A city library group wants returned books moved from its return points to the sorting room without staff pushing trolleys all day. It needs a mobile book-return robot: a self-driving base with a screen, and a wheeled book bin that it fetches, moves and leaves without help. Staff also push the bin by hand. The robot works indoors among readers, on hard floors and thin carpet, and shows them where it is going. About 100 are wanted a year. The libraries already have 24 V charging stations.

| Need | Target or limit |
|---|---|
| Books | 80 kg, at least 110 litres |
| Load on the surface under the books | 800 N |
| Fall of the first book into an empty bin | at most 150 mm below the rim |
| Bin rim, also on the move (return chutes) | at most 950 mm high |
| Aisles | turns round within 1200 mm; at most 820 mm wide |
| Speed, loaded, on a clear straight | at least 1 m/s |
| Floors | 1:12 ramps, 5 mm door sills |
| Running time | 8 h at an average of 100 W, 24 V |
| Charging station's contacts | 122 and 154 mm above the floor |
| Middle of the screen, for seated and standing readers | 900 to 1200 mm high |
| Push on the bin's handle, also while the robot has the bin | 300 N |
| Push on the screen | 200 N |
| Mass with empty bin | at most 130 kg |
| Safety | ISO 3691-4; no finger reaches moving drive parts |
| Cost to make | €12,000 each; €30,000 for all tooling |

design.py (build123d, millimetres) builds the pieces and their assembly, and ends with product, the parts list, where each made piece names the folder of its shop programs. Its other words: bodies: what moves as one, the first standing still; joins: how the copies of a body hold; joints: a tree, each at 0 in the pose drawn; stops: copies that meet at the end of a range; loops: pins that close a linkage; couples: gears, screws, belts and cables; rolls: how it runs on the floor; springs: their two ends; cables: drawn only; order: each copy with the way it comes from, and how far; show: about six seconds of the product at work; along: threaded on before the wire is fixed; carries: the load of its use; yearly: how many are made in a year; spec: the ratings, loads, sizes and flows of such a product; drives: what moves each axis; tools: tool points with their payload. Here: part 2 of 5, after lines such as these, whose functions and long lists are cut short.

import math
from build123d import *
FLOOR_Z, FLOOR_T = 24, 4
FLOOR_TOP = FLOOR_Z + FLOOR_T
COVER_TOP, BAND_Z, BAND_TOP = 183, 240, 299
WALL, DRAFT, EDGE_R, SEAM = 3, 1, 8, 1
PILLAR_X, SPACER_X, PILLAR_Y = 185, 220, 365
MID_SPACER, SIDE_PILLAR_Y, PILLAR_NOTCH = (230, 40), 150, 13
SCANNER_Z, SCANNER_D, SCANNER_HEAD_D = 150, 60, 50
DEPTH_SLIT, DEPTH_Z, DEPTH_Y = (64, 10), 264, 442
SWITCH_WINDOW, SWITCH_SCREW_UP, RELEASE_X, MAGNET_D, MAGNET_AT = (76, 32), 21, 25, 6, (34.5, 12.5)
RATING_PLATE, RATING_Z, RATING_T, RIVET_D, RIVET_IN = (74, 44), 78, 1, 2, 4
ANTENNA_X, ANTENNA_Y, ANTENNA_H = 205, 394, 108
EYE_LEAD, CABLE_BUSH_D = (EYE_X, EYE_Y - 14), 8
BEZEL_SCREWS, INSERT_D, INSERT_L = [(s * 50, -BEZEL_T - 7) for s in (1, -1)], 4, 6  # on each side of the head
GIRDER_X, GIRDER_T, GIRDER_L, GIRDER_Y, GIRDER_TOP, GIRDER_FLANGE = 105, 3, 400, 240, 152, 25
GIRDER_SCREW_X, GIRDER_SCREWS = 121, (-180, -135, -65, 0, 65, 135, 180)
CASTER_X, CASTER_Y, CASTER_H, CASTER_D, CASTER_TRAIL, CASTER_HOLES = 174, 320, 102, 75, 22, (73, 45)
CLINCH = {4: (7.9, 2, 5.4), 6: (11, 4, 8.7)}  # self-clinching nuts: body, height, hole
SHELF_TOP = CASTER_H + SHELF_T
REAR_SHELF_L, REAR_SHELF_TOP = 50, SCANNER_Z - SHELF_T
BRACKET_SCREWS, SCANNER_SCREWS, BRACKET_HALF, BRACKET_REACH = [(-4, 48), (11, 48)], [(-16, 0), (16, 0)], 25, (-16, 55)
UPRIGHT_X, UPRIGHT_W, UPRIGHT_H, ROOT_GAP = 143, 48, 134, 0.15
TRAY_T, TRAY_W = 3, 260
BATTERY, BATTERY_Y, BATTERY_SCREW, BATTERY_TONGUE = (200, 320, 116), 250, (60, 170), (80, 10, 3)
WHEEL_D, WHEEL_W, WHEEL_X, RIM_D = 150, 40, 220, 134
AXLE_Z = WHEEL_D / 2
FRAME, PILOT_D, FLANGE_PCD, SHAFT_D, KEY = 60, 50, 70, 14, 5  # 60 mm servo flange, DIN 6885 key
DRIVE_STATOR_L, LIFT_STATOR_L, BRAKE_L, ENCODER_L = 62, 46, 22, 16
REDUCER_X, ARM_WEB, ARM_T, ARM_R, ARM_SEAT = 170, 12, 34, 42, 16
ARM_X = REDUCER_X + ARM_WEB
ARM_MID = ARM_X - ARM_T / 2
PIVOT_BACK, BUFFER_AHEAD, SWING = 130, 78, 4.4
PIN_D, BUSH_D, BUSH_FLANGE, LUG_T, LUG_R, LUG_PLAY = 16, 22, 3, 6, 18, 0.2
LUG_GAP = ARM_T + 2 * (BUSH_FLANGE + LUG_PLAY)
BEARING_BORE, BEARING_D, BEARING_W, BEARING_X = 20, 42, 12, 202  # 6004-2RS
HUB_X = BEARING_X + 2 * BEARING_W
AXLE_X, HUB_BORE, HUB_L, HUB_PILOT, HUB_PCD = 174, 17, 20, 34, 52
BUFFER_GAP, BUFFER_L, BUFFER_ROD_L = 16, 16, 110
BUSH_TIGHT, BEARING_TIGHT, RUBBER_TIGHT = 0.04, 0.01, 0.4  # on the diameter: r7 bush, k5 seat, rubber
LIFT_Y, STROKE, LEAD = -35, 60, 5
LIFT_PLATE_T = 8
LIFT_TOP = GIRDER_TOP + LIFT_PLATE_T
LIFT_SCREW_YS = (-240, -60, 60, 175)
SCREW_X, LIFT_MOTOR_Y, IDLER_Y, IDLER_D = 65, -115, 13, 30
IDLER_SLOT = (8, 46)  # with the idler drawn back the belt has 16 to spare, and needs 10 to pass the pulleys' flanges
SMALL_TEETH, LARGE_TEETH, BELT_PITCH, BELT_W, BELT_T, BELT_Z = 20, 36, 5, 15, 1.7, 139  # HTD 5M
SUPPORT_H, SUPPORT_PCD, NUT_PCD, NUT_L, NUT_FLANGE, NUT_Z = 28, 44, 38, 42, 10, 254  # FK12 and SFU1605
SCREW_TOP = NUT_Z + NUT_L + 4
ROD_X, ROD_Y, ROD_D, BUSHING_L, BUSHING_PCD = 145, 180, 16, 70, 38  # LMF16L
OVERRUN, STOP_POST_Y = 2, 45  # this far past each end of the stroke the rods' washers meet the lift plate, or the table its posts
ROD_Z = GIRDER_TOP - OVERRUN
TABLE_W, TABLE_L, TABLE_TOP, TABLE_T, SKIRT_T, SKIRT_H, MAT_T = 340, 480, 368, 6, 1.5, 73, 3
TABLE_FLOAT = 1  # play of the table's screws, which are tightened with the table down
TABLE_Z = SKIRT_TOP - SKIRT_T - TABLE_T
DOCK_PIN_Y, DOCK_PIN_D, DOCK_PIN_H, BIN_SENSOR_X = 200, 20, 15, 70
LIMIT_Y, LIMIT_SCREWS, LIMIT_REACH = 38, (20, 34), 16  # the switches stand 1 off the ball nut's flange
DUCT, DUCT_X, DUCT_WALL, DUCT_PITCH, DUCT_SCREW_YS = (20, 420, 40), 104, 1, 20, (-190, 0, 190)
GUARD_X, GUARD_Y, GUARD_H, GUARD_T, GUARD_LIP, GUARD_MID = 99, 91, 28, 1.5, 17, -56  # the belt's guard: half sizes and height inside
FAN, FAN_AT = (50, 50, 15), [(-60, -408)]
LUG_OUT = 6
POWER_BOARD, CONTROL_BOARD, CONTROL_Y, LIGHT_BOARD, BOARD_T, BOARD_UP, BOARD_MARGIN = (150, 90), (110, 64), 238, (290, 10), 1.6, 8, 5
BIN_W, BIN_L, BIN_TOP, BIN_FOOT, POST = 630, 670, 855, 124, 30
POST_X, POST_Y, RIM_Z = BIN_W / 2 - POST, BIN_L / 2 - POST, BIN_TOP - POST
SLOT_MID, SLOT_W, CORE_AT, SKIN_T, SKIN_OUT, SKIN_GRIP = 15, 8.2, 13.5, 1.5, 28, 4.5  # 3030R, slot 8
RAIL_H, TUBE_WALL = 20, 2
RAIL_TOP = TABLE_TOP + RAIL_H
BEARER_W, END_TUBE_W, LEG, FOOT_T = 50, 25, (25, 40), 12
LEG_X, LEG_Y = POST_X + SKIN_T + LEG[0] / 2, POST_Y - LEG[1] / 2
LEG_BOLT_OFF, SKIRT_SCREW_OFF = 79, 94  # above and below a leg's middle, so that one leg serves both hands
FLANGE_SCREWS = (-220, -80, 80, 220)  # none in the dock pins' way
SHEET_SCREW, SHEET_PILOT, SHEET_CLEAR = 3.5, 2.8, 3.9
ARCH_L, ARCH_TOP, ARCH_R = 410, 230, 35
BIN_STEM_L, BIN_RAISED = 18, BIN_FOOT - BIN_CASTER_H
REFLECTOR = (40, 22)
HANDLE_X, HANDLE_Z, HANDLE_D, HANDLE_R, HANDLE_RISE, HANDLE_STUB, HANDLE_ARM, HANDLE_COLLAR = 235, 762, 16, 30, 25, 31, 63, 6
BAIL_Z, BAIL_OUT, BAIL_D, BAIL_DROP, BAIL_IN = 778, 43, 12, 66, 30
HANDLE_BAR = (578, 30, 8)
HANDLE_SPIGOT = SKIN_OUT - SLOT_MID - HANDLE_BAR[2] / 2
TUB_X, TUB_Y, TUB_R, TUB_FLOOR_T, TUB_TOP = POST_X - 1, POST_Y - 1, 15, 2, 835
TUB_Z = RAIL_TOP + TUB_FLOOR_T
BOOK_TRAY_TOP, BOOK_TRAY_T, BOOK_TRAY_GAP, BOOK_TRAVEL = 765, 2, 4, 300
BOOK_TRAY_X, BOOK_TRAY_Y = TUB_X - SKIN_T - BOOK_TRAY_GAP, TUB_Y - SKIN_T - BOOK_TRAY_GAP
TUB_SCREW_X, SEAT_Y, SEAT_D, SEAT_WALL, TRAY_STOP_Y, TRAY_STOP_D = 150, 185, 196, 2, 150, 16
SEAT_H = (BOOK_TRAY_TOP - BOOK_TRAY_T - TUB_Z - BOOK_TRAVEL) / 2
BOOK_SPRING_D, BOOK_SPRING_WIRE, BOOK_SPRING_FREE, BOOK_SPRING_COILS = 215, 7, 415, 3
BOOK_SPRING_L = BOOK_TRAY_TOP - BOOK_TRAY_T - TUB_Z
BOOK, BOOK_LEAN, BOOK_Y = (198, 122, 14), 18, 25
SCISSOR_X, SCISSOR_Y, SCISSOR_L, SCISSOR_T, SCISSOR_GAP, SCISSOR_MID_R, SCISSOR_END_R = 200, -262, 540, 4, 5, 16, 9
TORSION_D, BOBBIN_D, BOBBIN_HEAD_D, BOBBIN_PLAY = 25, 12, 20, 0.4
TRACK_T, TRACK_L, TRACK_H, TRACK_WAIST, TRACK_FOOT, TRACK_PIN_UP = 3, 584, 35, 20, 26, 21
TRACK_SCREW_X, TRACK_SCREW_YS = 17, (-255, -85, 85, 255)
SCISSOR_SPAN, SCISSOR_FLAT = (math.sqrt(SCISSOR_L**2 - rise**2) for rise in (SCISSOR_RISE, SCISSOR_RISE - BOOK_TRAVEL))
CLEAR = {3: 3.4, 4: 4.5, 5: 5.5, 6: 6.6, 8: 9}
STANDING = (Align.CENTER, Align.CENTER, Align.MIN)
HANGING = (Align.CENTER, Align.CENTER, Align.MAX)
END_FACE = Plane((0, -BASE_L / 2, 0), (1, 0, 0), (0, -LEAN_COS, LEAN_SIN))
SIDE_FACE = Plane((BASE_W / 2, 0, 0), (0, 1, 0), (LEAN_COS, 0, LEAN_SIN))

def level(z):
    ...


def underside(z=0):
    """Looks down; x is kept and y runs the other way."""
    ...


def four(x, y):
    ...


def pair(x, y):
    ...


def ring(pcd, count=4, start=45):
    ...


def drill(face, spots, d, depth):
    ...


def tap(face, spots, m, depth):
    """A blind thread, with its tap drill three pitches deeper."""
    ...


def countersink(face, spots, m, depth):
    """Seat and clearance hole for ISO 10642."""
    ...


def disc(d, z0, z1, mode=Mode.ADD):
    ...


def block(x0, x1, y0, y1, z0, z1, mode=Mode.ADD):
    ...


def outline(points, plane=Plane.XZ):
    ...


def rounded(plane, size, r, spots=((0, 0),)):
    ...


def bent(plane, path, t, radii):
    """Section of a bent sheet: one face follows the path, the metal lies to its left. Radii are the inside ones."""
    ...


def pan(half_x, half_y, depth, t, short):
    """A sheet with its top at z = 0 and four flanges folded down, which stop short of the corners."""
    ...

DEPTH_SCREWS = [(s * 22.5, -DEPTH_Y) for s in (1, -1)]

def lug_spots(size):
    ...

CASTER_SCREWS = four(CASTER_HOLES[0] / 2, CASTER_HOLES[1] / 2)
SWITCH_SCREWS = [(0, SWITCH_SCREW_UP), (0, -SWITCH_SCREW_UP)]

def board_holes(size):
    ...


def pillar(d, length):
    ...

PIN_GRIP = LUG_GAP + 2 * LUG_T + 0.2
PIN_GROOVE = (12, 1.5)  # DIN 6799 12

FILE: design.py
def make_pivot_pin():
    r, end = PIN_D / 2 - 0.025, -PIN_GRIP - 5
    with BuildPart() as pin:
        revolve(outline([(0, 3), (10.5, 3), (11, 2.5), (11, 0), (r, 0), (r, end + 1), (r - 1, end), (0, end)]), Axis.Z)
        disc(PIN_D, -PIN_GRIP - PIN_GROOVE[1], -PIN_GRIP, Mode.SUBTRACT)
        disc(PIN_GROOVE[0], -PIN_GRIP - PIN_GROOVE[1], -PIN_GRIP)
    return pin.part


CIRCLIP_GROOVE = (44.5, 1.85)  # DIN 472 42


def make_bearing_housing():
    seat, clip, r = BEARING_X - ARM_X, HUB_X - ARM_X, BEARING_D / 2
    end, spigot = clip + 4, PILOT_D / 2 - 0.02
    with BuildPart() as housing:
        revolve(outline([(18, -4), (spigot - 0.5, -4), (spigot, -3.5), (spigot, 0), (ARM_R - 0.5, 0), (ARM_R, 0.5), (ARM_R, 7.5), (ARM_R - 0.5, 8), (27, 8), (27, end - 0.5), (26.5, end), (r + 0.5, end), (r, end - 0.5), (r, seat), (18, seat)]), Axis.Z)
        disc(CIRCLIP_GROOVE[0], clip, clip + CIRCLIP_GROOVE[1], Mode.SUBTRACT)
        drill(level(8), ring(FLANGE_PCD), CLEAR[5], 8)
    return housing.part


AXLE_L, HUB_KEY_L = HUB_X + HUB_L - 1 - AXLE_X, 14
HUB_KEY_AT = HUB_X - AXLE_X + 10
AXLE_SOCKET_L = 26


def keyway(shaft_d, z0, z1):
    block(0, shaft_d / 2 + 2.3, -KEY / 2, KEY / 2, z0, z1, Mode.SUBTRACT)


def make_axle():
    shoulder, step, r, tip = BEARING_X - AXLE_X, HUB_X - AXLE_X - 0.5, (BEARING_BORE + BEARING_TIGHT) / 2, HUB_BORE / 2 - 0.01
    with BuildPart() as axle:
        revolve(outline([(SHAFT_D / 2 + 0.5, 0), (12.5, 0), (13, 0.5), (13, shoulder), (r, shoulder), (r, step - 0.5), (r - 0.5, step), (tip, step), (tip, AXLE_L - 0.5), (tip - 0.5, AXLE_L), (0, AXLE_L), (0, AXLE_SOCKET_L), (SHAFT_D / 2, AXLE_SOCKET_L), (SHAFT_D / 2, 0.5)]), Axis.Z)
        keyway(SHAFT_D, 0, AXLE_SOCKET_L - 3)
        tap(level(AXLE_L), [(0, 0)], 6, 15)
        with BuildSketch(Plane.YZ.offset(HUB_BORE / 2 - 3)):
            with Locations((0, HUB_KEY_AT)):
                SlotOverall(HUB_KEY_L, KEY, rotation=90)
        extrude(amount=KEY, mode=Mode.SUBTRACT)
    return axle.part


def make_key():
    with BuildPart() as key:
        with BuildSketch(Plane.YZ):
            SlotOverall(HUB_KEY_L, KEY, rotation=90)
        extrude(amount=KEY)
    return key.part


HUB_FACE, RIM_WEB = 12, 6


def make_wheel_hub():
    r, pilot = HUB_BORE / 2, HUB_PILOT / 2 - 0.02
    with BuildPart() as hub:
        revolve(outline([(r + 0.5, 0), (13, 0), (13, 6), (32.5, 6), (33, 6.5), (33, HUB_FACE - 0.5), (32.5, HUB_FACE), (pilot, HUB_FACE), (pilot, HUB_L - 0.5), (pilot - 0.5, HUB_L), (r + 0.5, HUB_L), (r, HUB_L - 0.5), (r, 0.5)]), Axis.Z)
        keyway(HUB_BORE, 0, HUB_L)
        drill(level(HUB_FACE), ring(HUB_PCD, 6, 30), 5, 6)
    return hub.part


def make_end_washer():
    return make_ring(28, CLEAR[6], 3)


def make_wheel_rim():
    # the knurl that keys the tyre isn't drawn
    half, web, r, bore = WHEEL_W / 2, HUB_X + HUB_FACE - WHEEL_X, RIM_D / 2, HUB_PILOT / 2
    face = web + RIM_WEB
    with BuildPart() as rim:
        revolve(outline([(r - 6, -half), (r, -half), (r, half), (r - 4, face), (bore, face), (bore, web + 0.5), (bore + 0.5, web), (r - 9, web), (r - 6, web - 3)]), Axis.Z)
        drill(level(face), ring(HUB_PCD, 6, 30), CLEAR[5], RIM_WEB)
    return rim.part


def make_tyre():
    with BuildPart() as tyre:
        Cylinder(WHEEL_D / 2, WHEEL_W)
        fillet(tyre.edges().filter_by(GeomType.CIRCLE), 4)
        Cylinder(RIM_D / 2, WHEEL_W, mode=Mode.SUBTRACT)
    return tyre.part


def make_ring(outer, inner, length):
    with BuildPart() as sleeve:
        disc(outer, 0, length)
        disc(inner, 0, length, Mode.SUBTRACT)
    return sleeve.part


def make_servo_stator(length):
    """Flange at z = 0, the shaft toward +z, sockets toward -x."""
    with BuildPart() as case:
        extrude(rounded(Plane.XY, (FRAME, FRAME), 4), -8)
        disc(PILOT_D, 0, 3)
        disc(FRAME - 2, -length, -8)
        block(-FRAME / 2 - 10, -FRAME / 2 + 4, -11, 11, 4 - length, 26 - length)
        disc(30.6, 5 - length, -5, Mode.SUBTRACT)
        disc(SHAFT_D + 0.1, -length, 3, Mode.SUBTRACT)
        drill(Plane.XY, ring(FLANGE_PCD), CLEAR[5], 8)
    return case.part


def shaft_key(z0, z1):
    block(0, SHAFT_D / 2 + 2, -KEY / 2, KEY / 2, z0, z1)


def make_servo_rotor(length):
    with BuildPart() as rotor:
        disc(30, 5.1 - length, -5.1)
        disc(SHAFT_D, -length, 25)
        disc(8, -length - BRAKE_L - 8, -length)
        shaft_key(6, 23)
    return rotor.part


def make_servo_brake():
    with BuildPart() as brake:
        disc(FRAME - 4, -BRAKE_L, 0)
        disc(8.2, -BRAKE_L, 0, Mode.SUBTRACT)
    return brake.part


def make_servo_encoder():
    with BuildPart() as encoder:
        disc(FRAME - 6, -ENCODER_L, 0)
        fillet(encoder.edges().sort_by(Axis.Z)[0], 3)
        block(-FRAME / 2 - 6, -FRAME / 2 + 6, -7, 7, 3 - ENCODER_L, -1)
        disc(8.2, -9, 0, Mode.SUBTRACT)
    return encoder.part


def make_reducer_case(length):
    """Output face at z = 0."""
    with BuildPart() as case:
        extrude(rounded(Plane.XY, (FRAME, FRAME), 4), -12)
        extrude(rounded(level(-length), (FRAME, FRAME), 4), 22)
        disc(FRAME - 1, -length, 0)
        disc(PILOT_D, 0, 3)
        disc(PILOT_D, -length, 3.2 - length, Mode.SUBTRACT)
        disc(26.1, -length, 30 - length, Mode.SUBTRACT)
        disc(40.1, 30 - length, -2, Mode.SUBTRACT)
        disc(17.1, -2, 3, Mode.SUBTRACT)
        drill(Plane.XY, ring(FLANGE_PCD), 5, 12)
        drill(underside(-length), ring(FLANGE_PCD), 5, 12)
    return case.part


def make_reducer_input():
    """Keyed sleeve and sun gear; origin at the motor's flange."""
    with BuildPart() as sun:
        disc(26, 3.3, 29.9)
        disc(SHAFT_D, 3.3, 25.1, Mode.SUBTRACT)
        keyway(SHAFT_D, 3.3, 25.1)
    return sun.part


def make_reducer_output(length):
    with BuildPart() as carrier:
        disc(40, 30.1 - length, -2.1)
        disc(17, -2.1, 3.5)
        disc(SHAFT_D, 3.5, 28)
        shaft_key(11, 26)
    return carrier.part


def make_bearing_inner():
    return make_ring(27, BEARING_BORE, BEARING_W)


def make_bearing_outer():
    with BuildPart() as race:
        disc(BEARING_D, 0, BEARING_W)
        chamfer(race.edges().filter_by(GeomType.CIRCLE), 0.3)
        disc(27.5, 0, BEARING_W, Mode.SUBTRACT)
    return race.part


def make_circlip():
    with BuildPart() as clip:
        disc(CIRCLIP_GROOVE[0], 0, 1.75)
        disc(37, 0, 1.75, Mode.SUBTRACT)
        block(0, 30, -5, 5, 0, 1.75, Mode.SUBTRACT)
    return clip.part


def make_e_clip():
    with BuildPart() as clip:
        disc(23, 0, 1.3)
        disc(PIN_GROOVE[0], 0, 1.3, Mode.SUBTRACT)
        block(0, 12, -5.2, 5.2, 0, 1.3, Mode.SUBTRACT)
    return clip.part


# ---------------------------------------------------------------- casters: origin on the swivel axis, at the top; they trail toward +x
def king_pin(race_d):
    disc(race_d, -8, 0)
    disc(12, -16.1, -8)
    disc(20, -19, -16.1)


def make_base_caster_plate():
    with BuildPart() as plate:
        king_pin(54)
        extrude(rounded(Plane.XY, (92, 62), 6), -3)
        drill(Plane.XY, CASTER_SCREWS, CLEAR[6], 3)
    return plate.part


def make_bin_caster_stem():
    with BuildPart() as stem:
        king_pin(42)
        fillet(stem.edges().filter_by(GeomType.CIRCLE).sort_by(Axis.Z)[-1], 3)
        disc(12, 0, BIN_STEM_L)
    return stem.part


def make_caster_fork(race_d, height, wheel_d, trail, pedal=False):
    hub = wheel_d / 2 - height
    with BuildPart() as fork:
        disc(race_d, -16, -8.1)
        for side in (13, -15.5):
            with BuildSketch(Plane.XZ.offset(side)):
                Polygon((-15, -12), (-13, -26), (trail - 9, hub - 4), (trail + 10, hub), (trail + 8, -26), (trail + 6, -12), align=None)
                with Locations((trail, hub)):
                    Circle(10)
            extrude(amount=2.5)
        block(0, trail + 6, -15.5, 15.5, -16, -12)
        with Locations(Plane.XZ), Locations((trail, hub)):
            Cylinder(4, 37)
        if pedal:
            extrude(bent(Plane.XZ, [(trail + 5, -15), (trail + 28, -15), (trail + 38, -30), (trail + 40, -44)], 2, (4, 4)), 11, both=True)
        disc(12.1, -16, -8, Mode.SUBTRACT)
    return fork.part


def make_caster_wheel(d):
    with BuildPart() as wheel:
        Cylinder(d / 2, 25)
        fillet(wheel.edges().filter_by(GeomType.CIRCLE), 5)
        for way in (1, -1):
            revolve(outline([(9, way * 12.5), (11, way * 9.5), (d / 2 - 11, way * 9.5), (d / 2 - 9, way * 12.5)]), Axis.Z, mode=Mode.SUBTRACT)
        Cylinder(4.05, 25, mode=Mode.SUBTRACT)
    return wheel.part


# ---------------------------------------------------------------- lift, about the table's middle
BALL_SCREWS = [(SCREW_X, 0), (-SCREW_X, 0)]
RODS = four(ROD_X, ROD_Y)
DOCK_PINS = [(0, DOCK_PIN_Y), (0, -DOCK_PIN_Y)]
BIN_SENSORS = [(BIN_SENSOR_X, DOCK_PIN_Y), (-BIN_SENSOR_X, -DOCK_PIN_Y)]
LIFT_PLATE_SCREWS = [(s * GIRDER_SCREW_X, y - LIFT_Y) for s in (1, -1) for y in LIFT_SCREW_YS]
LIMIT_FOOT_SCREWS = [(SCREW_X, LIMIT_Y + y) for y in LIMIT_SCREWS]
STOP_POSTS = [(SCREW_X, -STOP_POST_Y), (-SCREW_X, STOP_POST_Y)]
SIDE_PILLARS = [(x, y - LIFT_Y) for x, y in four(PILLAR_X, SIDE_PILLAR_Y)]
DUCT_SCREWS = [spot for y in DUCT_SCREW_YS for spot in pair(DUCT_X, y)]
GUARD_SCREWS = four(35, GUARD_Y + 10)


def round_each(centres, spots):
    return [(x + u, y + v) for x, y in centres for u, v in spots]


def make_lift_plate():
    with BuildPart() as plate:
        with BuildSketch() as sketch:
            RectangleRounded(TRAY_W + 4, 2 * ROD_Y + 84, 8)
            for y, out, width in ((ROD_Y, PILLAR_X + 12, 54), (-SIDE_PILLAR_Y - LIFT_Y, PILLAR_X + 12, 36), (-ROD_Y, ROD_X + 27, 54)):
                with Locations((0, y)):
                    RectangleRounded(2 * out, width, 12)
            fillet(sketch.vertices().filter_by(lambda p: abs(abs(p.X) - TRAY_W / 2 - 2) < 0.1 and abs(p.Y) < ROD_Y + 28), 5)
            with Locations((0, 150)):
                RectangleRounded(170, 90, 20, mode=Mode.SUBTRACT)
            with Locations((0, -186)):
                RectangleRounded(150, 44, 16, mode=Mode.SUBTRACT)
            with Locations((0, sum(IDLER_SLOT) / 2)):
                SlotCenterToCenter(IDLER_SLOT[1] - IDLER_SLOT[0], 8.6, rotation=90, mode=Mode.SUBTRACT)

        extrude(amount=LIFT_PLATE_T)
        top = level(LIFT_PLATE_T)
        drill(top, [(0, LIFT_MOTOR_Y)], PILOT_D + 0.4, LIFT_PLATE_T)
        drill(top, round_each([(0, LIFT_MOTOR_Y)], ring(FLANGE_PCD)) + STOP_POSTS + SIDE_PILLARS, CLEAR[5], LIFT_PLATE_T)
        drill(top, BALL_SCREWS, 30, LIFT_PLATE_T)
        drill(top, RODS, ROD_D + 2, LIFT_PLATE_T)
        drill(top, round_each(BALL_SCREWS, ring(SUPPORT_PCD)) + round_each(RODS, ring(BUSHING_PCD)) + LIMIT_FOOT_SCREWS + DUCT_SCREWS + round_each([(0, GUARD_MID)], GUARD_SCREWS), 4, LIFT_PLATE_T)
        drill(top, LIFT_PLATE_SCREWS, CLEAR[6], LIFT_PLATE_T)
    return plate.part


def make_belt_guard():
    """A pan that encloses belt and pulleys; origin at the lift plate's underside."""
    x, y, z, lip = GUARD_X, GUARD_Y, -GUARD_H, GUARD_Y + GUARD_LIP
    with BuildPart() as guard:
        extrude(bent(Plane.YZ, [(lip, 0), (y, 0), (y, z), (-y, z), (-y, 0), (-lip, 0)], GUARD_T, (GUARD_T,) * 4), x - 2.5, both=True)
        extrude(bent(Plane.XZ, [(x, -0.5), (x, z), (-x, z), (-x, -0.5)], GUARD_T, (GUARD_T,) * 2), y - 2.5, both=True)
        with Locations(*four(75, GUARD_Y + 10)):
            Box(50, 24, 7, mode=Mode.SUBTRACT)  # the lips pass between the stop posts' screws
        drill(Plane.XY, GUARD_SCREWS, CLEAR[4], GUARD_T)
    return guard.part


def make_screw_support():
    with BuildPart() as unit:
        disc(54, 0, 10)
        disc(36, 10, SUPPORT_H - 1)
        disc(19.1, 0, SUPPORT_H, Mode.SUBTRACT)
        disc(28.1, 4, SUPPORT_H - 4, Mode.SUBTRACT)
        drill(level(10), ring(SUPPORT_PCD), CLEAR[4], 10)
    return unit.part


def make_support_races():
    with BuildPart() as races:
        disc(19, -1, SUPPORT_H)
        disc(28, 4.05, SUPPORT_H - 4.05)
        disc(12, -1, SUPPORT_H, Mode.SUBTRACT)
    return races.part


def make_ball_screw():
    """Origin at the lift plate's top."""
    # the ball track isn't drawn
    low = BELT_Z - LIFT_TOP - 11
    with BuildPart() as screw:
        disc(16, SUPPORT_H, SCREW_TOP - LIFT_TOP)
        disc(12, -10, SUPPORT_H)
        disc(10, low, -10)
        block(4.5, 6, -5, 5, low, -11, Mode.SUBTRACT)
    return screw.part


def make_ball_nut():
    with BuildPart() as nut:
        disc(48, 0, NUT_FLANGE)
        disc(28, NUT_FLANGE, NUT_L)
        disc(16.1, 0, NUT_L, Mode.SUBTRACT)
        drill(level(NUT_FLANGE), ring(NUT_PCD), CLEAR[5], NUT_FLANGE)
    return nut.part


PUSH_TUBE_L = TABLE_Z - NUT_Z - NUT_FLANGE


def make_push_tube():
    with BuildPart() as tube:
        revolve(outline([(14.55, 0), (23, 0), (23.5, 0.5), (23.5, PUSH_TUBE_L - 0.5), (23, PUSH_TUBE_L), (11, PUSH_TUBE_L), (11, NUT_L - NUT_FLANGE + 2), (14.05, NUT_L - NUT_FLANGE + 2), (14.05, 0.5)]), Axis.Z)
        tap(level(PUSH_TUBE_L), ring(NUT_PCD), 5, 13)
        tap(underside(), ring(NUT_PCD), 5, 13)
    return tube.part


def pulley_r(teeth):
    return teeth * BELT_PITCH / (2 * math.pi) - 0.57


def make_pulley(teeth, bore):
    r = pulley_r(teeth)
    with BuildPart() as pulley:
        with BuildSketch(level(-8.5)):
            Circle(r)
            with PolarLocations(r - 0.5, teeth):
                Circle(1.55, mode=Mode.SUBTRACT)
        extrude(amount=17)
        disc(2 * r + 6, 8.5, 10)
        disc(2 * r + 6, -10, -8.5)
        disc(bore, -10, 10, Mode.SUBTRACT)
        if bore == SHAFT_D:
            keyway(bore, -10, 10)
        drill(Plane.YZ.offset(r + 1), [(0, 0)], 4, r + 1)
    return pulley.part


def belt_loop(out):
    """The belt's face, out from its toothed side; the idler bears on its back."""
    wheels = [((0, LIFT_MOTOR_Y), pulley_r(SMALL_TEETH)), (BALL_SCREWS[0], pulley_r(LARGE_TEETH)), ((0, IDLER_Y), -IDLER_D / 2 - BELT_T), (BALL_SCREWS[1], pulley_r(LARGE_TEETH))]
    spans = []
    for (a, ra), (b, rb) in zip(wheels, wheels[1:] + wheels[:1]):
        way = Vector(b) - Vector(a)
        turn = math.atan2(way.Y, way.X) - math.acos((ra - rb) / way.length)
        normal = Vector(math.cos(turn), math.sin(turn))
        spans.append((Vector(a) + normal * (ra + out), Vector(b) + normal * (rb + out)))
    with BuildSketch() as sketch:
        with BuildLine():
            for (start, end), (following, _) in zip(spans, spans[1:] + spans[:1]):
                Line(start, end)
                TangentArc(end, following, tangent=end - start)
        make_face()
    return sketch.sketch


def make_belt():
    # drawn without its teeth
    with BuildPart() as belt:
        extrude(belt_loop(BELT_T), BELT_W / 2, both=True)
        extrude(belt_loop(0), BELT_W / 2, both=True, mode=Mode.SUBTRACT)
    return belt.part


def make_idler_stud():
    """Origin at the belt's middle."""
    shoulder = GIRDER_TOP - BELT_Z
    with BuildPart() as stud:
        disc(16, -12, -9.6)
        disc(10, -9.6, 9.6)
        disc(18, 9.6, shoulder)
        disc(8, shoulder, shoulder + 22)
    return stud.part


def make_idler_roller():
    with BuildPart() as roller:
        Cylinder(IDLER_D / 2, 19)
        Cylinder(5.05, 19, mode=Mode.SUBTRACT)
    return roller.part


def make_ball_bushing():
    with BuildPart() as bushing:
        disc(48, 0, 6)
        disc(28, 6, BUSHING_L)
        disc(ROD_D + 0.04, 0, BUSHING_L, Mode.SUBTRACT)
        drill(level(6), ring(BUSHING_PCD), CLEAR[4], 6)
    return bushing.part


def make_guide_rod():
    with BuildPart() as rod:
        disc(ROD_D, ROD_Z - TABLE_Z, 0)
        chamfer(rod.edges().filter_by(GeomType.CIRCLE), 1)
        drill(Plane.XY, [(0, 0)], 6, 15)
        drill(underside(ROD_Z - TABLE_Z), [(0, 0)], 6, 15)
    return rod.part


def make_stop_post():
    return pillar(12, TABLE_Z - STROKE - OVERRUN - LIFT_TOP)


def make_duct():
    w, length, h = DUCT
    with BuildPart() as duct:
        Box(*DUCT, align=STANDING)
        block(DUCT_WALL - w / 2, w / 2 - DUCT_WALL, -length / 2, length / 2, DUCT_WALL, h - DUCT_WALL, Mode.SUBTRACT)
        block(-6, 6, -length / 2, length / 2, DUCT_WALL, h, Mode.SUBTRACT)
        with Locations((0, 0, 6)), GridLocations(0, DUCT_PITCH, 1, length // DUCT_PITCH - 1):
            Box(w, 8, h, align=STANDING, mode=Mode.SUBTRACT)
        drill(level(DUCT_WALL), [(0, y) for y in DUCT_SCREW_YS], CLEAR[4], DUCT_WALL)
    return duct.part


# The nut's flange reaches a switch's axis, and trips it, halfway through the overrun.
LIMIT_UPS = [NUT_Z + NUT_FLANGE + OVERRUN / 2 - LIFT_TOP, NUT_Z - STROKE - OVERRUN / 2 - LIFT_TOP]


def make_limit_bracket():
    with BuildPart() as bracket:
        extrude(bent(Plane.YZ, [(0, LIMIT_UPS[0] + 13), (0, 0), (42, 0)], 3, (3,)), 12, both=True)
        with BuildSketch(), Locations(*[(0, y) for y in LIMIT_SCREWS]):
            SlotOverall(CLEAR[4] + 3, CLEAR[4], rotation=90)  # sets the switches' gap
        extrude(amount=3, mode=Mode.SUBTRACT)
        drill(Plane.XZ, [(0, z) for z in LIMIT_UPS], 8, 3)
    return bracket.part


TUBE_SCREWS = round_each(BALL_SCREWS, ring(NUT_PCD))


def make_table_plate():
    with BuildPart() as plate:
        extrude(rounded(Plane.XY, (TABLE_W - 8, TABLE_L - 8), 8), TABLE_T)
        top = level(TABLE_T)
        extrude(rounded(top, (190, 90), 20, [(0, 105), (0, -105)]), -TABLE_T, mode=Mode.SUBTRACT)
        drill(top, RODS, 6 + TABLE_FLOAT, TABLE_T)
        drill(top, TUBE_SCREWS, 5 + TABLE_FLOAT, TABLE_T)
        drill(top, BALL_SCREWS, 19, TABLE_T)
        drill(top, DOCK_PINS, 5, TABLE_T)
        drill(top, BIN_SENSORS, 12, TABLE_T)
    return plate.part


def make_table_skirt():
    with BuildPart() as skirt:
        pan(TABLE_W / 2, TABLE_L / 2, SKIRT_H, SKIRT_T, 4)
        drill(Plane.XY, DOCK_PINS, CLEAR[5], SKIRT_T)
        drill(Plane.XY, BIN_SENSORS + RODS + TUBE_SCREWS, 13, SKIRT_T)
    return skirt.part


def make_table_mat():
    with BuildPart() as mat:
        extrude(rounded(Plane.XY, (TABLE_W - 10, TABLE_L - 10), 8), MAT_T)
        drill(level(MAT_T), DOCK_PINS, DOCK_PIN_D + 1, MAT_T)
        drill(level(MAT_T), BIN_SENSORS + RODS + TUBE_SCREWS, 14, MAT_T)
    return mat.part


def make_dock_pin():
    top, r = MAT_T + DOCK_PIN_H, DOCK_PIN_D / 2
    with BuildPart() as pin:
        revolve(outline([(CLEAR[5] / 2, 0), (r, 0), (r, top - 4), (r - 4, top), (4.75, top), (4.75, top - 5), (CLEAR[5] / 2, top - 5)]), Axis.Z)
    return pin.part


# ---------------------------------------------------------------- electrics
def make_unit(size, fins=0, can=False):
    """A bought electrical unit on two screw lugs, with a socket on its top."""
    w, length, h = size
    with BuildPart() as unit:
        extrude(rounded(Plane.XY, (min(w, 30), length + 4 * LUG_OUT), 3), 3)
        if can:
            disc(w, 0, h)
        else:
            extrude(rounded(Plane.XY, (w, length), 2), h)
        if fins:
            with Locations((w / 2, 0, h / 2 + 3)), Locations(*[(0, 0, (k - (fins - 1) / 2) * h / (fins + 2)) for k in range(fins)]):
                Box(12, length, h / (2 * fins + 4), mode=Mode.SUBTRACT)
        extrude(rounded(level(h), (min(w - 14, 40), length - 16), 2), 5)
        drill(level(3), lug_spots(size), CLEAR[4], 3)
    return unit.part


def make_fan():
    with BuildPart() as fan:
        extrude(rounded(Plane.XY, (30, FAN[1] + 4 * LUG_OUT), 3), 3)
        extrude(rounded(Plane.XY, FAN[:2], 4), FAN[2])
        disc(FAN[0] - 4, 0, FAN[2], Mode.SUBTRACT)
        disc(22, 0, FAN[2] - 1)
        Box(FAN[0] - 2, 3, 2, align=STANDING)
        with Locations((0, 0, 8)), PolarLocations(15, 7):
            Box(12, 9, 1, rotation=(35, 0, 0))
        drill(level(3), lug_spots(FAN), CLEAR[4], 3)
    return fan.part


def make_battery():
    with BuildPart() as pack:
        extrude(rounded(Plane.XY, BATTERY[:2], 6), BATTERY[2])
        with Locations((0, -BATTERY[1] / 2)):
            Box(*BATTERY_TONGUE, align=(Align.CENTER, Align.MAX, Align.MIN))
        block(-75, 75, BATTERY[1] / 2, BATTERY_SCREW[1] + 9, 0, 3)
        drill(level(3), [(s * BATTERY_SCREW[0], BATTERY_SCREW[1]) for s in (1, -1)], CLEAR[4], 3)
        block(-40, 40, BATTERY[1] / 2, BATTERY[1] / 2 + 20, 45, 55)  # pull handle
        block(-33, 33, BATTERY[1] / 2, BATTERY[1] / 2 + 14, 45, 55, Mode.SUBTRACT)
    return pack.part


def make_main_switch():
    with BuildPart() as switch:
        block(-13, 13, -27, 27, -38, 0)
        extrude(outline([(-12, 0), (12, 0), (12, 6), (-12, 4)], Plane.YZ), 8, both=True)
        drill(Plane.XY, SWITCH_SCREWS, 3, 7)
    return switch.part


def make_brake_release():
    with BuildPart() as button:
        revolve(outline([(0, -24), (6, -24), (6, 0), (7.5, 0), (7.5, 1), (6.5, 2), (4.5, 2), (4.5, 1), (4, 1), (4, 2), (0, 2)]), Axis.Z)
    return button.part


def make_charge_socket():
    with BuildPart() as socket:
        disc(15, 0, 2)
        disc(12, -24, 0)
        disc(9, -6, 2, Mode.SUBTRACT)
    return socket.part


def make_scanner():
    shoulder = COVER_TOP - SCANNER_Z
    with BuildPart() as scanner:
        revolve(outline([(0, 0), (SCANNER_D / 2, 0), (SCANNER_D / 2, shoulder), (SCANNER_HEAD_D / 2, shoulder), (SCANNER_HEAD_D / 2, shoulder + 9), (SCANNER_HEAD_D / 2 - 4, shoulder + 12), (SCANNER_HEAD_D / 2 - 1, shoulder + 42), (SCANNER_HEAD_D / 2, shoulder + 42), (SCANNER_HEAD_D / 2, shoulder + 50), (SCANNER_HEAD_D / 2 - 2, shoulder + 52), (0, shoulder + 52)]), Axis.Z)
        drill(underside(), SCANNER_SCREWS, 4, 8)
    return scanner.part


def make_barrel_sensor(d, reach, tail):
    """Threaded barrel toward -z, under a hexagon that seats."""
    with BuildPart() as sensor:
        disc(d, -reach, 0)
        with BuildSketch():
            RegularPolygon(d / 2 + 2.5, 6, major_radius=False)
        extrude(amount=4)
        disc(d - 1, 4, tail)
    return sensor.part


def make_camera():
    with BuildPart() as camera:
        disc(16, 0, 3)
        disc(12, -20, 0)
        disc(9, 2.4, 3, Mode.SUBTRACT)
    return camera.part


def make_depth_camera():
    up = DEPTH_Z - BAND_Z - WALL
    with BuildPart() as camera:
        extrude(rounded(Plane.XZ, (90, 25), 10, [(0, up)]), 12.5, both=True)
        block(-30, 30, -7, 7, 0, up)
        drill(underside(), [(x, 0) for x, _ in DEPTH_SCREWS], 3, 7)
    return camera.part


def make_bin_eye():
    with BuildPart() as eye:
        extrude(rounded(Plane.XY, (18, 44), 2), 22)
        drill(underside(), [(0, s * 12.7) for s in (1, -1)], 3, 8)
    return eye.part


def make_reflector():
    with BuildPart() as tape:
        extrude(rounded(Plane.XY, REFLECTOR, 2), 0.5)
    return tape.part


def make_antenna():
    with BuildPart() as blade:
        extrude(rounded(Plane.XY, (32, 18), 5), ANTENNA_H)
        fillet(blade.edges().group_by(Axis.Z)[-1], 3)
        disc(12, -15, 0)
    return blade.part


def make_stop_collar():
    with BuildPart() as collar:
        revolve(outline([(0, -16), (11, -16), (11, 0), (21, 0), (21, 3), (15, 9), (0, 9)]), Axis.Z)
    return collar.part


def make_stop_knob():
    with BuildPart() as knob:
        disc(28, 13, 24)
        fillet(knob.edges().sort_by(Axis.Z)[-1], 5)
        disc(18, 9, 13)
    return knob.part


def make_start_button():
    with BuildPart() as button:
        revolve(outline([(0, -16), (11, -16), (11, 0), (13, 0), (13, 1), (11.5, 2.5), (9.5, 2.5), (9.5, 1.5), (9, 1.5), (9, 2.5), (0, 2.5)]), Axis.Z)
    return button.part


def make_contact_block():
    with BuildPart() as contacts:
        disc(30, -14, 0)
        block(-15, 15, -15, 15, -38, -14)
        disc(22, -14, 0, Mode.SUBTRACT)
    return contacts.part


def make_cable_bush(grip):
    r = (CABLE_BUSH_D + RUBBER_TIGHT) / 2
    with BuildPart() as bush:
        revolve(outline([(2.2, 1), (5.5, 1), (5.5, 0), (r, 0), (r, -grip), (2.2, -grip)]), Axis.Z)
    return bush.part


def make_grommet(opening, grip):
    """Lines a rounded opening in a plate, with a lip on each face; origin in the plate's middle."""
    w, h, r = opening
    with BuildPart() as grommet:
        extrude(rounded(Plane.XY, (w, h), r), grip / 2, both=True)
        for z in (grip / 2, -grip / 2 - 1):
            extrude(rounded(level(z), (w + 4, h + 4), r + 2), 1)
        extrude(rounded(Plane.XY, (w - 3, h - 3), r - 1.5), grip, both=True, mode=Mode.SUBTRACT)
    return grommet.part


def bare_board(size, holes=True):
    with BuildPart() as board:
        Box(*size, BOARD_T, align=STANDING)
        if holes:
            drill(level(BOARD_T), board_holes(size), 3.2, BOARD_T)
    return board.part


def make_power_board():
    return bare_board(POWER_BOARD)


def make_control_board():
    return bare_board(CONTROL_BOARD)


def make_light_board():
    return bare_board(LIGHT_BOARD, False)


# ---------------------------------------------------------------- bin
def quarter_round(plane=Plane.XY):
    """The 3030R section about its inner corner: two T-slots, two panel grooves, a screw port and two voids."""
    with BuildSketch(plane) as sketch:
        Circle(POST)
        Rectangle(POST, POST, align=Align.MIN, mode=Mode.INTERSECT)
        for u, w, v, h in ((SLOT_MID, SLOT_W, 1, 2), (SLOT_MID, 13.6, 4.5, 5), (SKIN_OUT - SKIN_T / 2, SKIN_T + 0.4, 2.5, 5)):
            with Locations((u, v)):
                Rectangle(w, h, mode=Mode.SUBTRACT)
            with Locations((v, u)):
                Rectangle(h, w, mode=Mode.SUBTRACT)
        with Locations((CORE_AT, CORE_AT)):
            Circle(2.5, mode=Mode.SUBTRACT)
        with Locations((21.5, 12.5), (12.5, 21.5)):
            Circle(2.9, mode=Mode.SUBTRACT)
    return sketch.sketch


def profile(length, tapped_ends):
    with BuildPart() as bar:
        extrude(quarter_round(), length / 2, both=True)
        drill(level(length / 2), [(CORE_AT, CORE_AT)], 6, 16)
        if tapped_ends == 2:
            drill(underside(-length / 2), [(CORE_AT, -CORE_AT)], 6, 16)
    return bar.part


def make_corner_post():
    return profile(RIM_Z - BIN_FOOT, 1)


def make_side_rim():
    return profile(2 * POST_Y, 2)


def make_end_rim():
    return profile(2 * POST_X, 2)


def make_slot_cover(length):
    with BuildPart() as strip:
        block(0, 2, SLOT_MID - 4, SLOT_MID + 4, -length / 2, length / 2)
        for x0, x1, half in ((-0.6, 0, length / 2 - 1), (2, 3, length / 2)):
            block(x0, x1, SLOT_MID - 5.5, SLOT_MID + 5.5, -half, half)
    return strip.part


def make_slot_nut():
    """For slot 8: origin on the profile's face, the slot along y."""
    with BuildPart() as nut:
        block(-4, 4, -10, 10, -2, -0.3)
        block(-6.5, 6.5, -10, 10, -6.5, -2)
        drill(Plane.XY, [(0, 0)], 6, 7)
    return nut.part


CORNER_WALL = 4
CORNER_FACES = [level(CORNER_WALL), Plane.YZ.offset(CORNER_WALL), Plane.ZX.offset(CORNER_WALL)]


def octant(r, mode=Mode.ADD):
    with BuildSketch(Plane.XZ) as quadrant:
        Circle(r)
        Rectangle(r, r, align=Align.MIN, mode=Mode.INTERSECT)
    revolve(quadrant.sketch, Axis.Z, 90, mode=mode)


def make_corner_block():
    with BuildPart() as corner:
        octant(POST - 2.05)
        block(CORNER_WALL, POST, CORNER_WALL, POST, CORNER_WALL, POST, Mode.SUBTRACT)
        for face in CORNER_FACES:
            countersink(face, [(CORE_AT, CORE_AT)], 6, CORNER_WALL)
    return corner.part


def make_corner_cap():
    with BuildPart() as cap:
        octant(POST)
        octant(POST - 2, Mode.SUBTRACT)
    return cap.part


def box_tube(w, h, length):
    """Along z, about its middle."""
    with BuildSketch() as section:
        RectangleRounded(w, h, 3)
        RectangleRounded(w - 2 * TUBE_WALL, h - 2 * TUBE_WALL, 3 - TUBE_WALL, mode=Mode.SUBTRACT)
    extrude(section.sketch, length / 2, both=True)


TUBE_TOP, TUBE_BOTTOM = Plane((0, RAIL_H / 2, 0), (0, 0, 1), (0, 1, 0)), Plane((0, -RAIL_H / 2, 0), (0, 0, 1), (0, -1, 0))
SIDE_FLANGE, SIDE_FLANGE_SCREW, END_FLANGE = 26, 17, 50
LEG_H = TABLE_TOP - BIN_FOOT - FOOT_T
LEG_MID = TABLE_TOP - LEG_H / 2

LEG_BOLT_ZS, SKIRT_SCREW_ZS = ((LEG_MID - off, LEG_MID + off) for off in (LEG_BOLT_OFF, SKIRT_SCREW_OFF))
SOCKET_D, SOCKET_BORE = 40, 22.5  # the funnel finds a dock pin that is 12 off, and the bores a welded pitch that is 2.5 off


def make_side_tube():
    with BuildPart() as tube:
        box_tube(POST, RAIL_H, 2 * POST_Y)
        drill(TUBE_TOP, [(z, SKIN_OUT - SIDE_FLANGE_SCREW - POST / 2) for z in FLANGE_SCREWS], SHEET_PILOT, TUBE_WALL)
    return tube.part


def make_end_tube():
    with BuildPart() as tube:
        box_tube(END_TUBE_W, RAIL_H, 2 * POST_X)
        drill(TUBE_BOTTOM, [(z, 0) for z in FLANGE_SCREWS], SHEET_PILOT, TUBE_WALL)
    return tube.part


def make_bearer():
    with BuildPart() as tube:
        box_tube(BEARER_W, RAIL_H, 2 * POST_X)
        drill(TUBE_TOP, [(s * TUB_SCREW_X, 0) for s in (1, -1)], SHEET_PILOT, TUBE_WALL)
        drill(TUBE_BOTTOM, [(0, 0)], SOCKET_D, TUBE_WALL)
    return tube.part


def make_leg():
    """Its +y wall is bolted to the post, through access holes in the other; the arch is screwed to its -x wall."""
    with BuildPart() as leg:
        box_tube(*LEG, LEG_H)
        bolts = [(POST_X + SLOT_MID - LEG_X, z - LEG_MID) for z in LEG_BOLT_ZS]
        drill(Plane.XZ.offset(LEG[1] / 2), bolts, 12, TUBE_WALL)
        drill(Plane.XZ.offset(LEG[1] / 2), bolts, CLEAR[6], LEG[1])
        drill(Plane.YZ.offset(TUBE_WALL - LEG[0] / 2), [(0, z - LEG_MID) for z in SKIRT_SCREW_ZS], SHEET_PILOT, TUBE_WALL)
    return leg.part


def make_caster_foot():
    with BuildPart() as foot:
        extrude(rounded(Plane.XY, LEG, 3), FOOT_T)
        drill(level(FOOT_T), [(0, 0)], 12, FOOT_T)
    return foot.part


def make_socket():
    top, r, bore = RAIL_H - TUBE_WALL, SOCKET_D / 2 - 0.05, SOCKET_BORE / 2
    with BuildPart() as socket:
        revolve(outline([(r - 1.5, 0), (r, 0), (r, top - 0.5), (r - 0.5, top), (bore, top), (bore, 7)]), Axis.Z)
    return socket.part


def skin(half, low, flange):
    """An outer panel, its face at y = 0 and its rim edge at z = 0; it runs in the grooves of posts and rim."""
    extrude(bent(Plane.YZ, [(0, SKIN_GRIP), (0, low), (flange, low)], SKIN_T, (SKIN_T,)), half - 2, both=True)
    block(-half - SKIN_GRIP, half + SKIN_GRIP, 0, SKIN_T, low + 5, -0.3)


def make_side_panel():
    with BuildPart() as panel:
        skin(POST_Y, RAIL_TOP - RIM_Z, SIDE_FLANGE)
        drill(level(RAIL_TOP - RIM_Z + SKIN_T), [(x, SIDE_FLANGE_SCREW) for x in FLANGE_SCREWS], SHEET_CLEAR, SKIN_T)
    return panel.part


def end_panel(handle_z):
    with BuildPart() as panel:
        skin(POST_X, TABLE_TOP - SKIN_T - RIM_Z, END_FLANGE)
        drill(level(TABLE_TOP - RIM_Z), [(x, SKIN_OUT + END_TUBE_W / 2) for x in FLANGE_SCREWS], SHEET_CLEAR, SKIN_T)
        drill(Plane.XZ, [(s * HANDLE_X, handle_z - RIM_Z) for s in (1, -1)], 14.4, SKIN_T)
    return panel.part


def make_rear_panel():
    return end_panel(HANDLE_Z)


def make_front_panel():
    return end_panel(BAIL_Z)


ARCH_SCREWS = [(s * LEG_Y, z - BIN_FOOT) for s in (1, -1) for z in SKIRT_SCREW_ZS]


def arch_panel(holes):
    with BuildPart() as panel:
        block(0.3 - POST_Y, POST_Y - 0.3, 0, TABLE_TOP - BIN_FOOT, 0, SKIN_T)
        extrude(rounded(Plane.XY, (ARCH_L, 2 * (ARCH_TOP - BIN_FOOT)), ARCH_R), SKIN_T, mode=Mode.SUBTRACT)
        if holes:
            drill(level(SKIN_T), holes, SHEET_CLEAR, SKIN_T)
    return panel.part


def make_outer_arch():
    return arch_panel([])


def make_inner_arch():
    return arch_panel(ARCH_SCREWS)


def make_arch_strip():
    end, half, up = POST_Y - LEG[1] - 1, ARCH_L / 2, ARCH_TOP - BIN_FOOT
    with BuildPart() as strip:
        extrude(bent(Plane.XY, [(-end, 0), (-half, 0), (-half, up), (half, up), (half, 0), (end, 0)], SKIN_T, (SKIN_T, ARCH_R, ARCH_R, SKIN_T)), LEG[0])
    return strip.part


def push_handle_path():
    """Corners of the tube's centre line, out along -y from the panel."""
    knee = HANDLE_COLLAR + HANDLE_STUB
    out, up = knee + HANDLE_ARM * math.cos(math.radians(HANDLE_RISE)), HANDLE_ARM * math.sin(math.radians(HANDLE_RISE))
    right = [(HANDLE_X, -HANDLE_COLLAR, 0), (HANDLE_X, -knee, 0), (HANDLE_X, -out, up)]
    return right + [(-x, y, z) for x, y, z in right[::-1]]


def drop_handle_path():
    right = [(HANDLE_X + 11, 0, 0), (HANDLE_X - BAIL_IN, 0, 0), (HANDLE_X - BAIL_IN, 0, -BAIL_DROP)]
    return right + [(-x, y, z) for x, y, z in right[::-1]]


def bent_bar(path, d, wall, r):
    with BuildPart() as bar:
        with BuildLine() as line:
            FilletPolyline(*path, radius=r)
        with BuildSketch(Plane(path[0], z_dir=Vector(path[1]) - Vector(path[0]))):
            Circle(d / 2)
            if wall:
                Circle(d / 2 - wall, mode=Mode.SUBTRACT)
        sweep(path=line.wire())
    return bar.part


HANDLE_WALL, BAIL_R = 1.5, 18


def make_push_handle():
    return bent_bar(push_handle_path(), HANDLE_D, HANDLE_WALL, HANDLE_R)


def make_drop_handle():
    return bent_bar(drop_handle_path(), BAIL_D, 0, BAIL_R)


def make_handle_plug():
    """Origin on the panel's face; the spigot bears on the bar behind it."""
    r, end = HANDLE_D / 2 - HANDLE_WALL - 0.1, HANDLE_COLLAR + 10
    with BuildPart() as plug:
        revolve(outline([(0, -HANDLE_SPIGOT), (6.5, -HANDLE_SPIGOT), (7, 0.5 - HANDLE_SPIGOT), (7, 0), (11.5, 0), (11.5, HANDLE_COLLAR - 1), (10.5, HANDLE_COLLAR), (r, HANDLE_COLLAR), (r, end - 0.5), (r - 0.5, end), (0, end)]), Axis.Z)
        tap(underside(-HANDLE_SPIGOT), [(0, 0)], 6, 14)
    return plug.part


def make_handle_post():
    end = BAIL_OUT + 12
    with BuildPart() as post:
        revolve(outline([(0, -HANDLE_SPIGOT), (6.5, -HANDLE_SPIGOT), (7, 0.5 - HANDLE_SPIGOT), (7, 0), (11, 0), (11, end - 2), (9, end), (0, end)]), Axis.Z)
        tap(underside(-HANDLE_SPIGOT), [(0, 0)], 6, 14)
        drill(Plane.YZ.offset(11), [(0, BAIL_OUT)], BAIL_D + 0.5, 22)
    return post.part


def make_handle_bar():
    with BuildPart() as bar:
        Box(*HANDLE_BAR, align=HANGING)
        drill(Plane.XY, [(s * HANDLE_X, 0) for s in (1, -1)], CLEAR[6], HANDLE_BAR[2])
    return bar.part


TRAY_STOP_Z = BOOK_TRAY_TOP + TRAY_STOP_D / 2


def make_liner():
    with BuildPart() as liner:
        extrude(bent(Plane.XY, [(TUB_X, 0), (TUB_X, TUB_Y), (-TUB_X, TUB_Y), (-TUB_X, 0)], SKIN_T, (TUB_R - SKIN_T,) * 2), TUB_TOP - TUB_Z)
        drill(Plane.YZ.offset(TUB_X), [(TRAY_STOP_Y, TRAY_STOP_Z - TUB_Z)], CLINCH[4][2], 2 * TUB_X)
    return liner.part


TRACK_SCREWS = [spot for y in TRACK_SCREW_YS for spot in pair(SCISSOR_X + TRACK_SCREW_X, y)]


def make_tub_floor():
    with BuildPart() as floor:
        extrude(rounded(Plane.XY, (2 * TUB_X, 2 * TUB_Y), TUB_R), TUB_FLOOR_T)
        drill(level(TUB_FLOOR_T), four(TUB_SCREW_X, DOCK_PIN_Y) + TRACK_SCREWS, SHEET_CLEAR, TUB_FLOOR_T)
        extrude(rounded(Plane.XY, (300, 110), 30), TUB_FLOOR_T, mode=Mode.SUBTRACT)  # lets air and dust out
    return floor.part


def make_book_tray():
    with BuildPart() as plate:
        pan(BOOK_TRAY_X, BOOK_TRAY_Y, 30, BOOK_TRAY_T, 8)
        drill(Plane.XY, TRACK_SCREWS, SHEET_CLEAR, BOOK_TRAY_T)
    return plate.part


SCISSOR_ENDS = pair(SCISSOR_L / 2, 0)


def scissor_arm(middle_d):
    lean = math.asin((SCISSOR_MID_R - SCISSOR_END_R) / (SCISSOR_L / 2))
    u, v = math.sin(lean), math.cos(lean)
    side = [(SCISSOR_MID_R * u, SCISSOR_MID_R * v), (SCISSOR_L / 2 + SCISSOR_END_R * u, SCISSOR_END_R * v)]
    side += [(x, -y) for x, y in side[::-1]]
    with BuildPart() as arm:
        with BuildSketch():
            Polygon(*side, *[(-x, -y) for x, y in side], align=None)
            with Locations(*SCISSOR_ENDS):
                Circle(SCISSOR_END_R)
        extrude(amount=SCISSOR_T)
        drill(level(SCISSOR_T), SCISSOR_ENDS, 6, SCISSOR_T)
        drill(level(SCISSOR_T), [(0, 0)], middle_d, SCISSOR_T)
    return arm.part


def make_inner_scissor_arm():
    return scissor_arm(6)


def make_outer_scissor_arm():
    return scissor_arm(BOBBIN_D + BOBBIN_PLAY)


TORSION_L = 2 * (SCISSOR_X - SCISSOR_T) - SCISSOR_GAP


def make_torsion_tube():
    """Makes the two scissors close together."""
    return make_ring(TORSION_D, TORSION_D - 2 * TUBE_WALL, TORSION_L)


def make_bobbin():
    """Pivot or slider; its shank is as long as the gap between the arms, and its head as thick."""
    with BuildPart() as bobbin:
        disc(BOBBIN_D, 0, SCISSOR_GAP)
        disc(BOBBIN_HEAD_D, SCISSOR_GAP, 2 * SCISSOR_GAP)
        disc(CLEAR[6], 0, 2 * SCISSOR_GAP, Mode.SUBTRACT)
    return bobbin.part


def make_right_track():
    """An angle with a scissor's fixed pivot and its slot; origin under the web."""
    web, near, far = Plane.YZ.offset(TRACK_T / 2), SCISSOR_Y + SCISSOR_SPAN - 3, SCISSOR_Y + SCISSOR_FLAT + 2
    with BuildPart() as track:
        extrude(bent(Plane.XZ, [(-TRACK_T / 2, TRACK_H), (-TRACK_T / 2, 0), (TRACK_FOOT, 0)], TRACK_T, (TRACK_T,)), TRACK_L / 2, both=True)
        extrude(rounded(web, (near - SCISSOR_Y - 40, 2 * (TRACK_H - TRACK_WAIST)), 8, [((near + SCISSOR_Y) / 2, TRACK_H)]), -TRACK_T, mode=Mode.SUBTRACT)
        drill(web, [(SCISSOR_Y, TRACK_PIN_UP)], BOBBIN_D + BOBBIN_PLAY, TRACK_T)
        with BuildSketch(web), Locations(((near + far) / 2, TRACK_PIN_UP)):
            SlotCenterToCenter(far - near, BOBBIN_D + BOBBIN_PLAY)
        extrude(amount=-TRACK_T, mode=Mode.SUBTRACT)
        drill(level(TRACK_T), [(TRACK_SCREW_X, y) for y in TRACK_SCREW_YS], SHEET_PILOT, TRACK_T)
    return track.part


def make_left_track():
    with BuildPart() as track:
        mirror(make_right_track(), Plane.YZ)
    return track.part


def make_spring_seat():
    """Centres a spring's end; two of them meet when the floor is right down."""
    return make_ring(SEAT_D, SEAT_D - 2 * SEAT_WALL, SEAT_H)


def make_book_spring():
    return make_ring(BOOK_SPRING_D, BOOK_SPRING_D - 2 * BOOK_SPRING_WIRE, BOOK_SPRING_L)


def make_book():
    with BuildPart() as book:
        block(0, BOOK[2], -BOOK[0] / 2, BOOK[0] / 2, 0, BOOK[1])
    return book.part


def make_tray_stop():
    r = TRAY_STOP_D / 2
    with BuildPart() as stop:
        revolve(outline([(CLEAR[4] / 2, 0), (r, 0), (r, 15), (r - 1, 16), (4.25, 16), (4.25, 11), (CLEAR[4] / 2, 11)]), Axis.Z)
    return stop.part


# ---------------------------------------------------------------- standard parts
HEADS = {"ISO4762": {4: (7, 4), 5: (8.5, 5), 6: (10, 6), 8: (13, 8)}, "ISO7380": {3: (5.7, 1.65), 4: (7.6, 2.2), 5: (9.5, 2.75), 6: (10.5, 3.3)}, "TAPPING": {2.9: (5.5, 2.4), 3.5: (6.6, 2.9)}}
SOCKETS = {3: 2, 4: 2.5, 5: 3, 6: 4, 8: 5, 2.9: 1.8, 3.5: 2.2}


def make_screw(standard, m, length):
    r, tip = m / 2, 0.1 * m
    if standard == "ISO10642":
        head, top = [(r, -0.62 * m), (1.12 * m, 0)], 0
    elif standard == "ISO4026":
        head, top = [(r, 0)], 0
    else:
        d, top = HEADS[standard][m]
        crown = [(d / 2, 0.9 * top), (0.45 * d, top)] if standard == "ISO4762" else [(d / 2, 0.2 * top), (0.42 * d, 0.6 * top), (0.26 * d, top)]
        head = [(r, 0), (d / 2, 0), *crown]
    point = [(0.3, -length), (r, 0.8 * m - length)] if standard == "TAPPING" else [(r - tip, -length), (r, tip - length)]
    with BuildPart() as screw:
        revolve(outline([(0, -length), *point, *head, (0, top)]), Axis.Z)
        with BuildSketch(level(top)):
            RegularPolygon(SOCKETS[m] / 2 * (0.75 if standard == "ISO4026" else 1), 6, major_radius=False)
        extrude(amount=-0.35 * m, mode=Mode.SUBTRACT)
    return screw.part


def make_nut(m, flats, height, collar=0):
    with BuildPart() as nut:
        with BuildSketch():
            RegularPolygon(flats / 2, 6, major_radius=False)
        extrude(amount=height)
        if collar:
            disc(flats - 1, height, height + collar)
        disc(m, 0, height + collar, Mode.SUBTRACT)
    return nut.part


def make_clinch_nut(m):
    body, height, shank = CLINCH[m]
    with BuildPart() as nut:
        disc(body, 0, height)
        disc(shank, -0.9, 0)
        disc(m, -0.9, height, Mode.SUBTRACT)
    return nut.part


def make_insert():
    with BuildPart() as insert:
        disc(INSERT_D, -INSERT_L, 0)
        disc(3, -INSERT_L, 0, Mode.SUBTRACT)
    return insert.part


def make_buffer_rod():
    with BuildPart() as rod:
        disc(8, -BUFFER_ROD_L, 0)
    return rod.part


def make_magnet():
    with BuildPart() as magnet:
        disc(MAGNET_D, 0, WALL)
        chamfer(magnet.edges().filter_by(GeomType.CIRCLE), 0.2)
    return magnet.part


RIVET_GRIP = WALL + RATING_T


def make_rivet():
    r, head = RIVET_D / 2, [(0.875 * RIVET_D, 0), (0.6 * RIVET_D, 0.4 * RIVET_D), (0, 0.6 * RIVET_D)]
    with BuildPart() as rivet:
        revolve(outline([(r, 0), *head, *[(x, -RIVET_GRIP - z) for x, z in head[::-1]], (r, -RIVET_GRIP)]), Axis.Z)
    return rivet.part


# ---------------------------------------------------------------- where each copy stands
PLACES, SCREWS = {}, {}
SCREW_KINDS = {"Cap": "ISO4762", "Button": "ISO7380", "Countersunk": "ISO10642", "Set": "ISO4026", "Tapping": "TAPPING"}
TURNED, FLIPPED = Rot(0, 0, 180), Rot(180, 0, 0)
ENDS = [Pos(), TURNED]


def copies(piece, places):
    """Notes the places of copies of a piece, and gives their names."""
    have = PLACES.setdefault(piece, [])
    have.extend(places := [places] if isinstance(places, Location) else list(places))
    return [f"{piece}-{k + 1}" for k in range(len(have) - len(places), len(have))]


def screws(kind, m, length, places):
    size = f"{m}x{length}" if kind == "Tapping" else f"M{m}x{length}"
    SCREWS[f"{kind} screw {size}"] = (SCREW_KINDS[kind], m, length, f"{SCREW_KINDS[kind]} {size}")
    return copies(f"{kind} screw {size}", places)


def at(spots, z=0, frame=Pos(), turn=Pos()):
    return [frame * Pos(x, y, z) * turn for x, y in spots]


def facing(origin, z_dir, x_dir=None):
    return Plane(origin=origin, x_dir=x_dir, z_dir=z_dir).location


def place_of(name):
    piece, _, number = name.rpartition("-")
    return PLACES[piece][int(number) - 1]


def axis_of(place, local=(0, 0, 1)):
    return [round(v, 4) for v in (place * Pos(*local)).position - place.position]


def point_of(place, local=(0, 0, 0)):
    return [round(v, 2) for v in (place * Pos(*local)).position]


UP, DOWN = [0, 0, 1], [0, 0, -1]


def put(names, way=UP, travel=300):
    return [{"put": names, "from": way, "travel": travel}]


def along(names, travel=40, local=(0, 0, 1)):
    """Steps for copies that each come in along an axis of their own."""
    ways = {}
    for name in names:
        ways.setdefault(tuple(axis_of(place_of(name), local)), []).append(name)
    return [step for way, some in ways.items() for step in put(some, list(way), travel)]


def aside(name, steps, way=UP, travel=300):
    return [{"group": name, "steps": steps}, *put([f"@{name}"], way, travel)]


BACK = (0, 0, -1)
bodies, joins, joints, loops, couples, stops, springs, drives = {"chassis": []}, [], [], [], [], [], [], []


def join(how, names, others):
    joins.extend([a, b, how] for a, b in zip(names, others if len(others) > 1 else others * len(names)))


def hinge(name, on, place, moving, local=(0, 0, 1), **more):
    bodies[name] = moving
    joints.append({"name": name, "type": "hinge", "on": on, "moves": name, "at": point_of(place), "axis": axis_of(place, local), **more})


def caster(name, on, place, turn, height, wheel_d, trail, kind, **more):
    """A swivel caster's three parts and two joints."""
    swivel = place * Rot(0, 0, turn)
    axle = swivel * Pos(trail, 0, wheel_d / 2 - height) * Rot(90, 0, 0)
    top, fork, wheel = copies(f"{kind} caster top", place), copies(f"{kind} caster fork", swivel), copies(f"{kind} caster wheel", axle)
    hinge(f"{name} swivel", on, swivel, fork, **more)
    hinge(f"{name} wheel", f"{name} swivel", axle, wheel)
    return top + fork + wheel


def gearmotor(kind, face, reducer_l, stator_l):
    """Servo with brake and encoder, screwed to its reducer: the fixed copies, the rotor's, the output's, and the steps."""
    flange = face * Pos(0, 0, -reducer_l)
    case, sun, output = copies(f"{kind} reducer", face), copies(f"{kind} reducer input", flange), copies(f"{kind} reducer output", face)
    stator, rotor = copies(f"{kind} motor", flange), copies(f"{kind} rotor", flange)
    tail = copies(f"{kind} brake", flange * Pos(0, 0, -stator_l)) + copies(f"{kind} encoder", flange * Pos(0, 0, -stator_l - BRAKE_L))
    bolts = screws("Cap", 5, 16, at(ring(FLANGE_PCD), -8, flange, FLIPPED))
    steps = along(case + sun + output) + along(stator + rotor + tail, 60, BACK) + along(bolts, 110)
    return stator + case + tail + bolts, rotor + sun, output, steps


# All machine screws and plain nuts of the base, the handles and the bin's casters go in with medium threadlocker, except next to ABS and PC.
# Chassis: a MIG-welded frame.
COVER = Pos(0, 0, FLOOR_TOP)
END_WALLS = [end * COVER * END_FACE.location for end in ENDS]
SIDE_WALLS = [end * COVER * SIDE_FACE.location for end in ENDS]
floor = copies("Floor plate", Pos(0, 0, FLOOR_Z))
girders = copies("Girder", [end * Pos(GIRDER_X, s * GIRDER_Y, FLOOR_TOP) for end in ENDS for s in (1, -1)])
shelves = copies("Caster shelf", [end * Pos(PILLAR_X, s * CASTER_Y, SHELF_TOP) for end, s in zip(ENDS, (1, -1))])
shelves += copies("Rear shelf", [end * Pos(PILLAR_X, -s * PILLAR_Y, REAR_SHELF_TOP) for end, s in zip(ENDS, (1, -1))])
lugs = copies("Pivot lug", [facing((s * ARM_MID + x, -PIVOT_BACK, AXLE_Z), (1, 0, 0), (0, 1, 0)) for s in (1, -1) for x in (-LUG_GAP / 2 - LUG_T, LUG_GAP / 2)])
ribs = copies("Pivot rib", [facing((0, way * (LUG_R + LUG_T / 2) - PIVOT_BACK, FLOOR_TOP), (0, -s, 0), (s, 0, 0)) for s in (1, -1) for way in (1, -1)])
uprights = copies("Upright", [wall * Pos(s * UPRIGHT_X, 0, -WALL - FLOOR_T / 2) * Rot(0, 90 - 90 * s, 0) for wall in END_WALLS for s in (1, -1)])
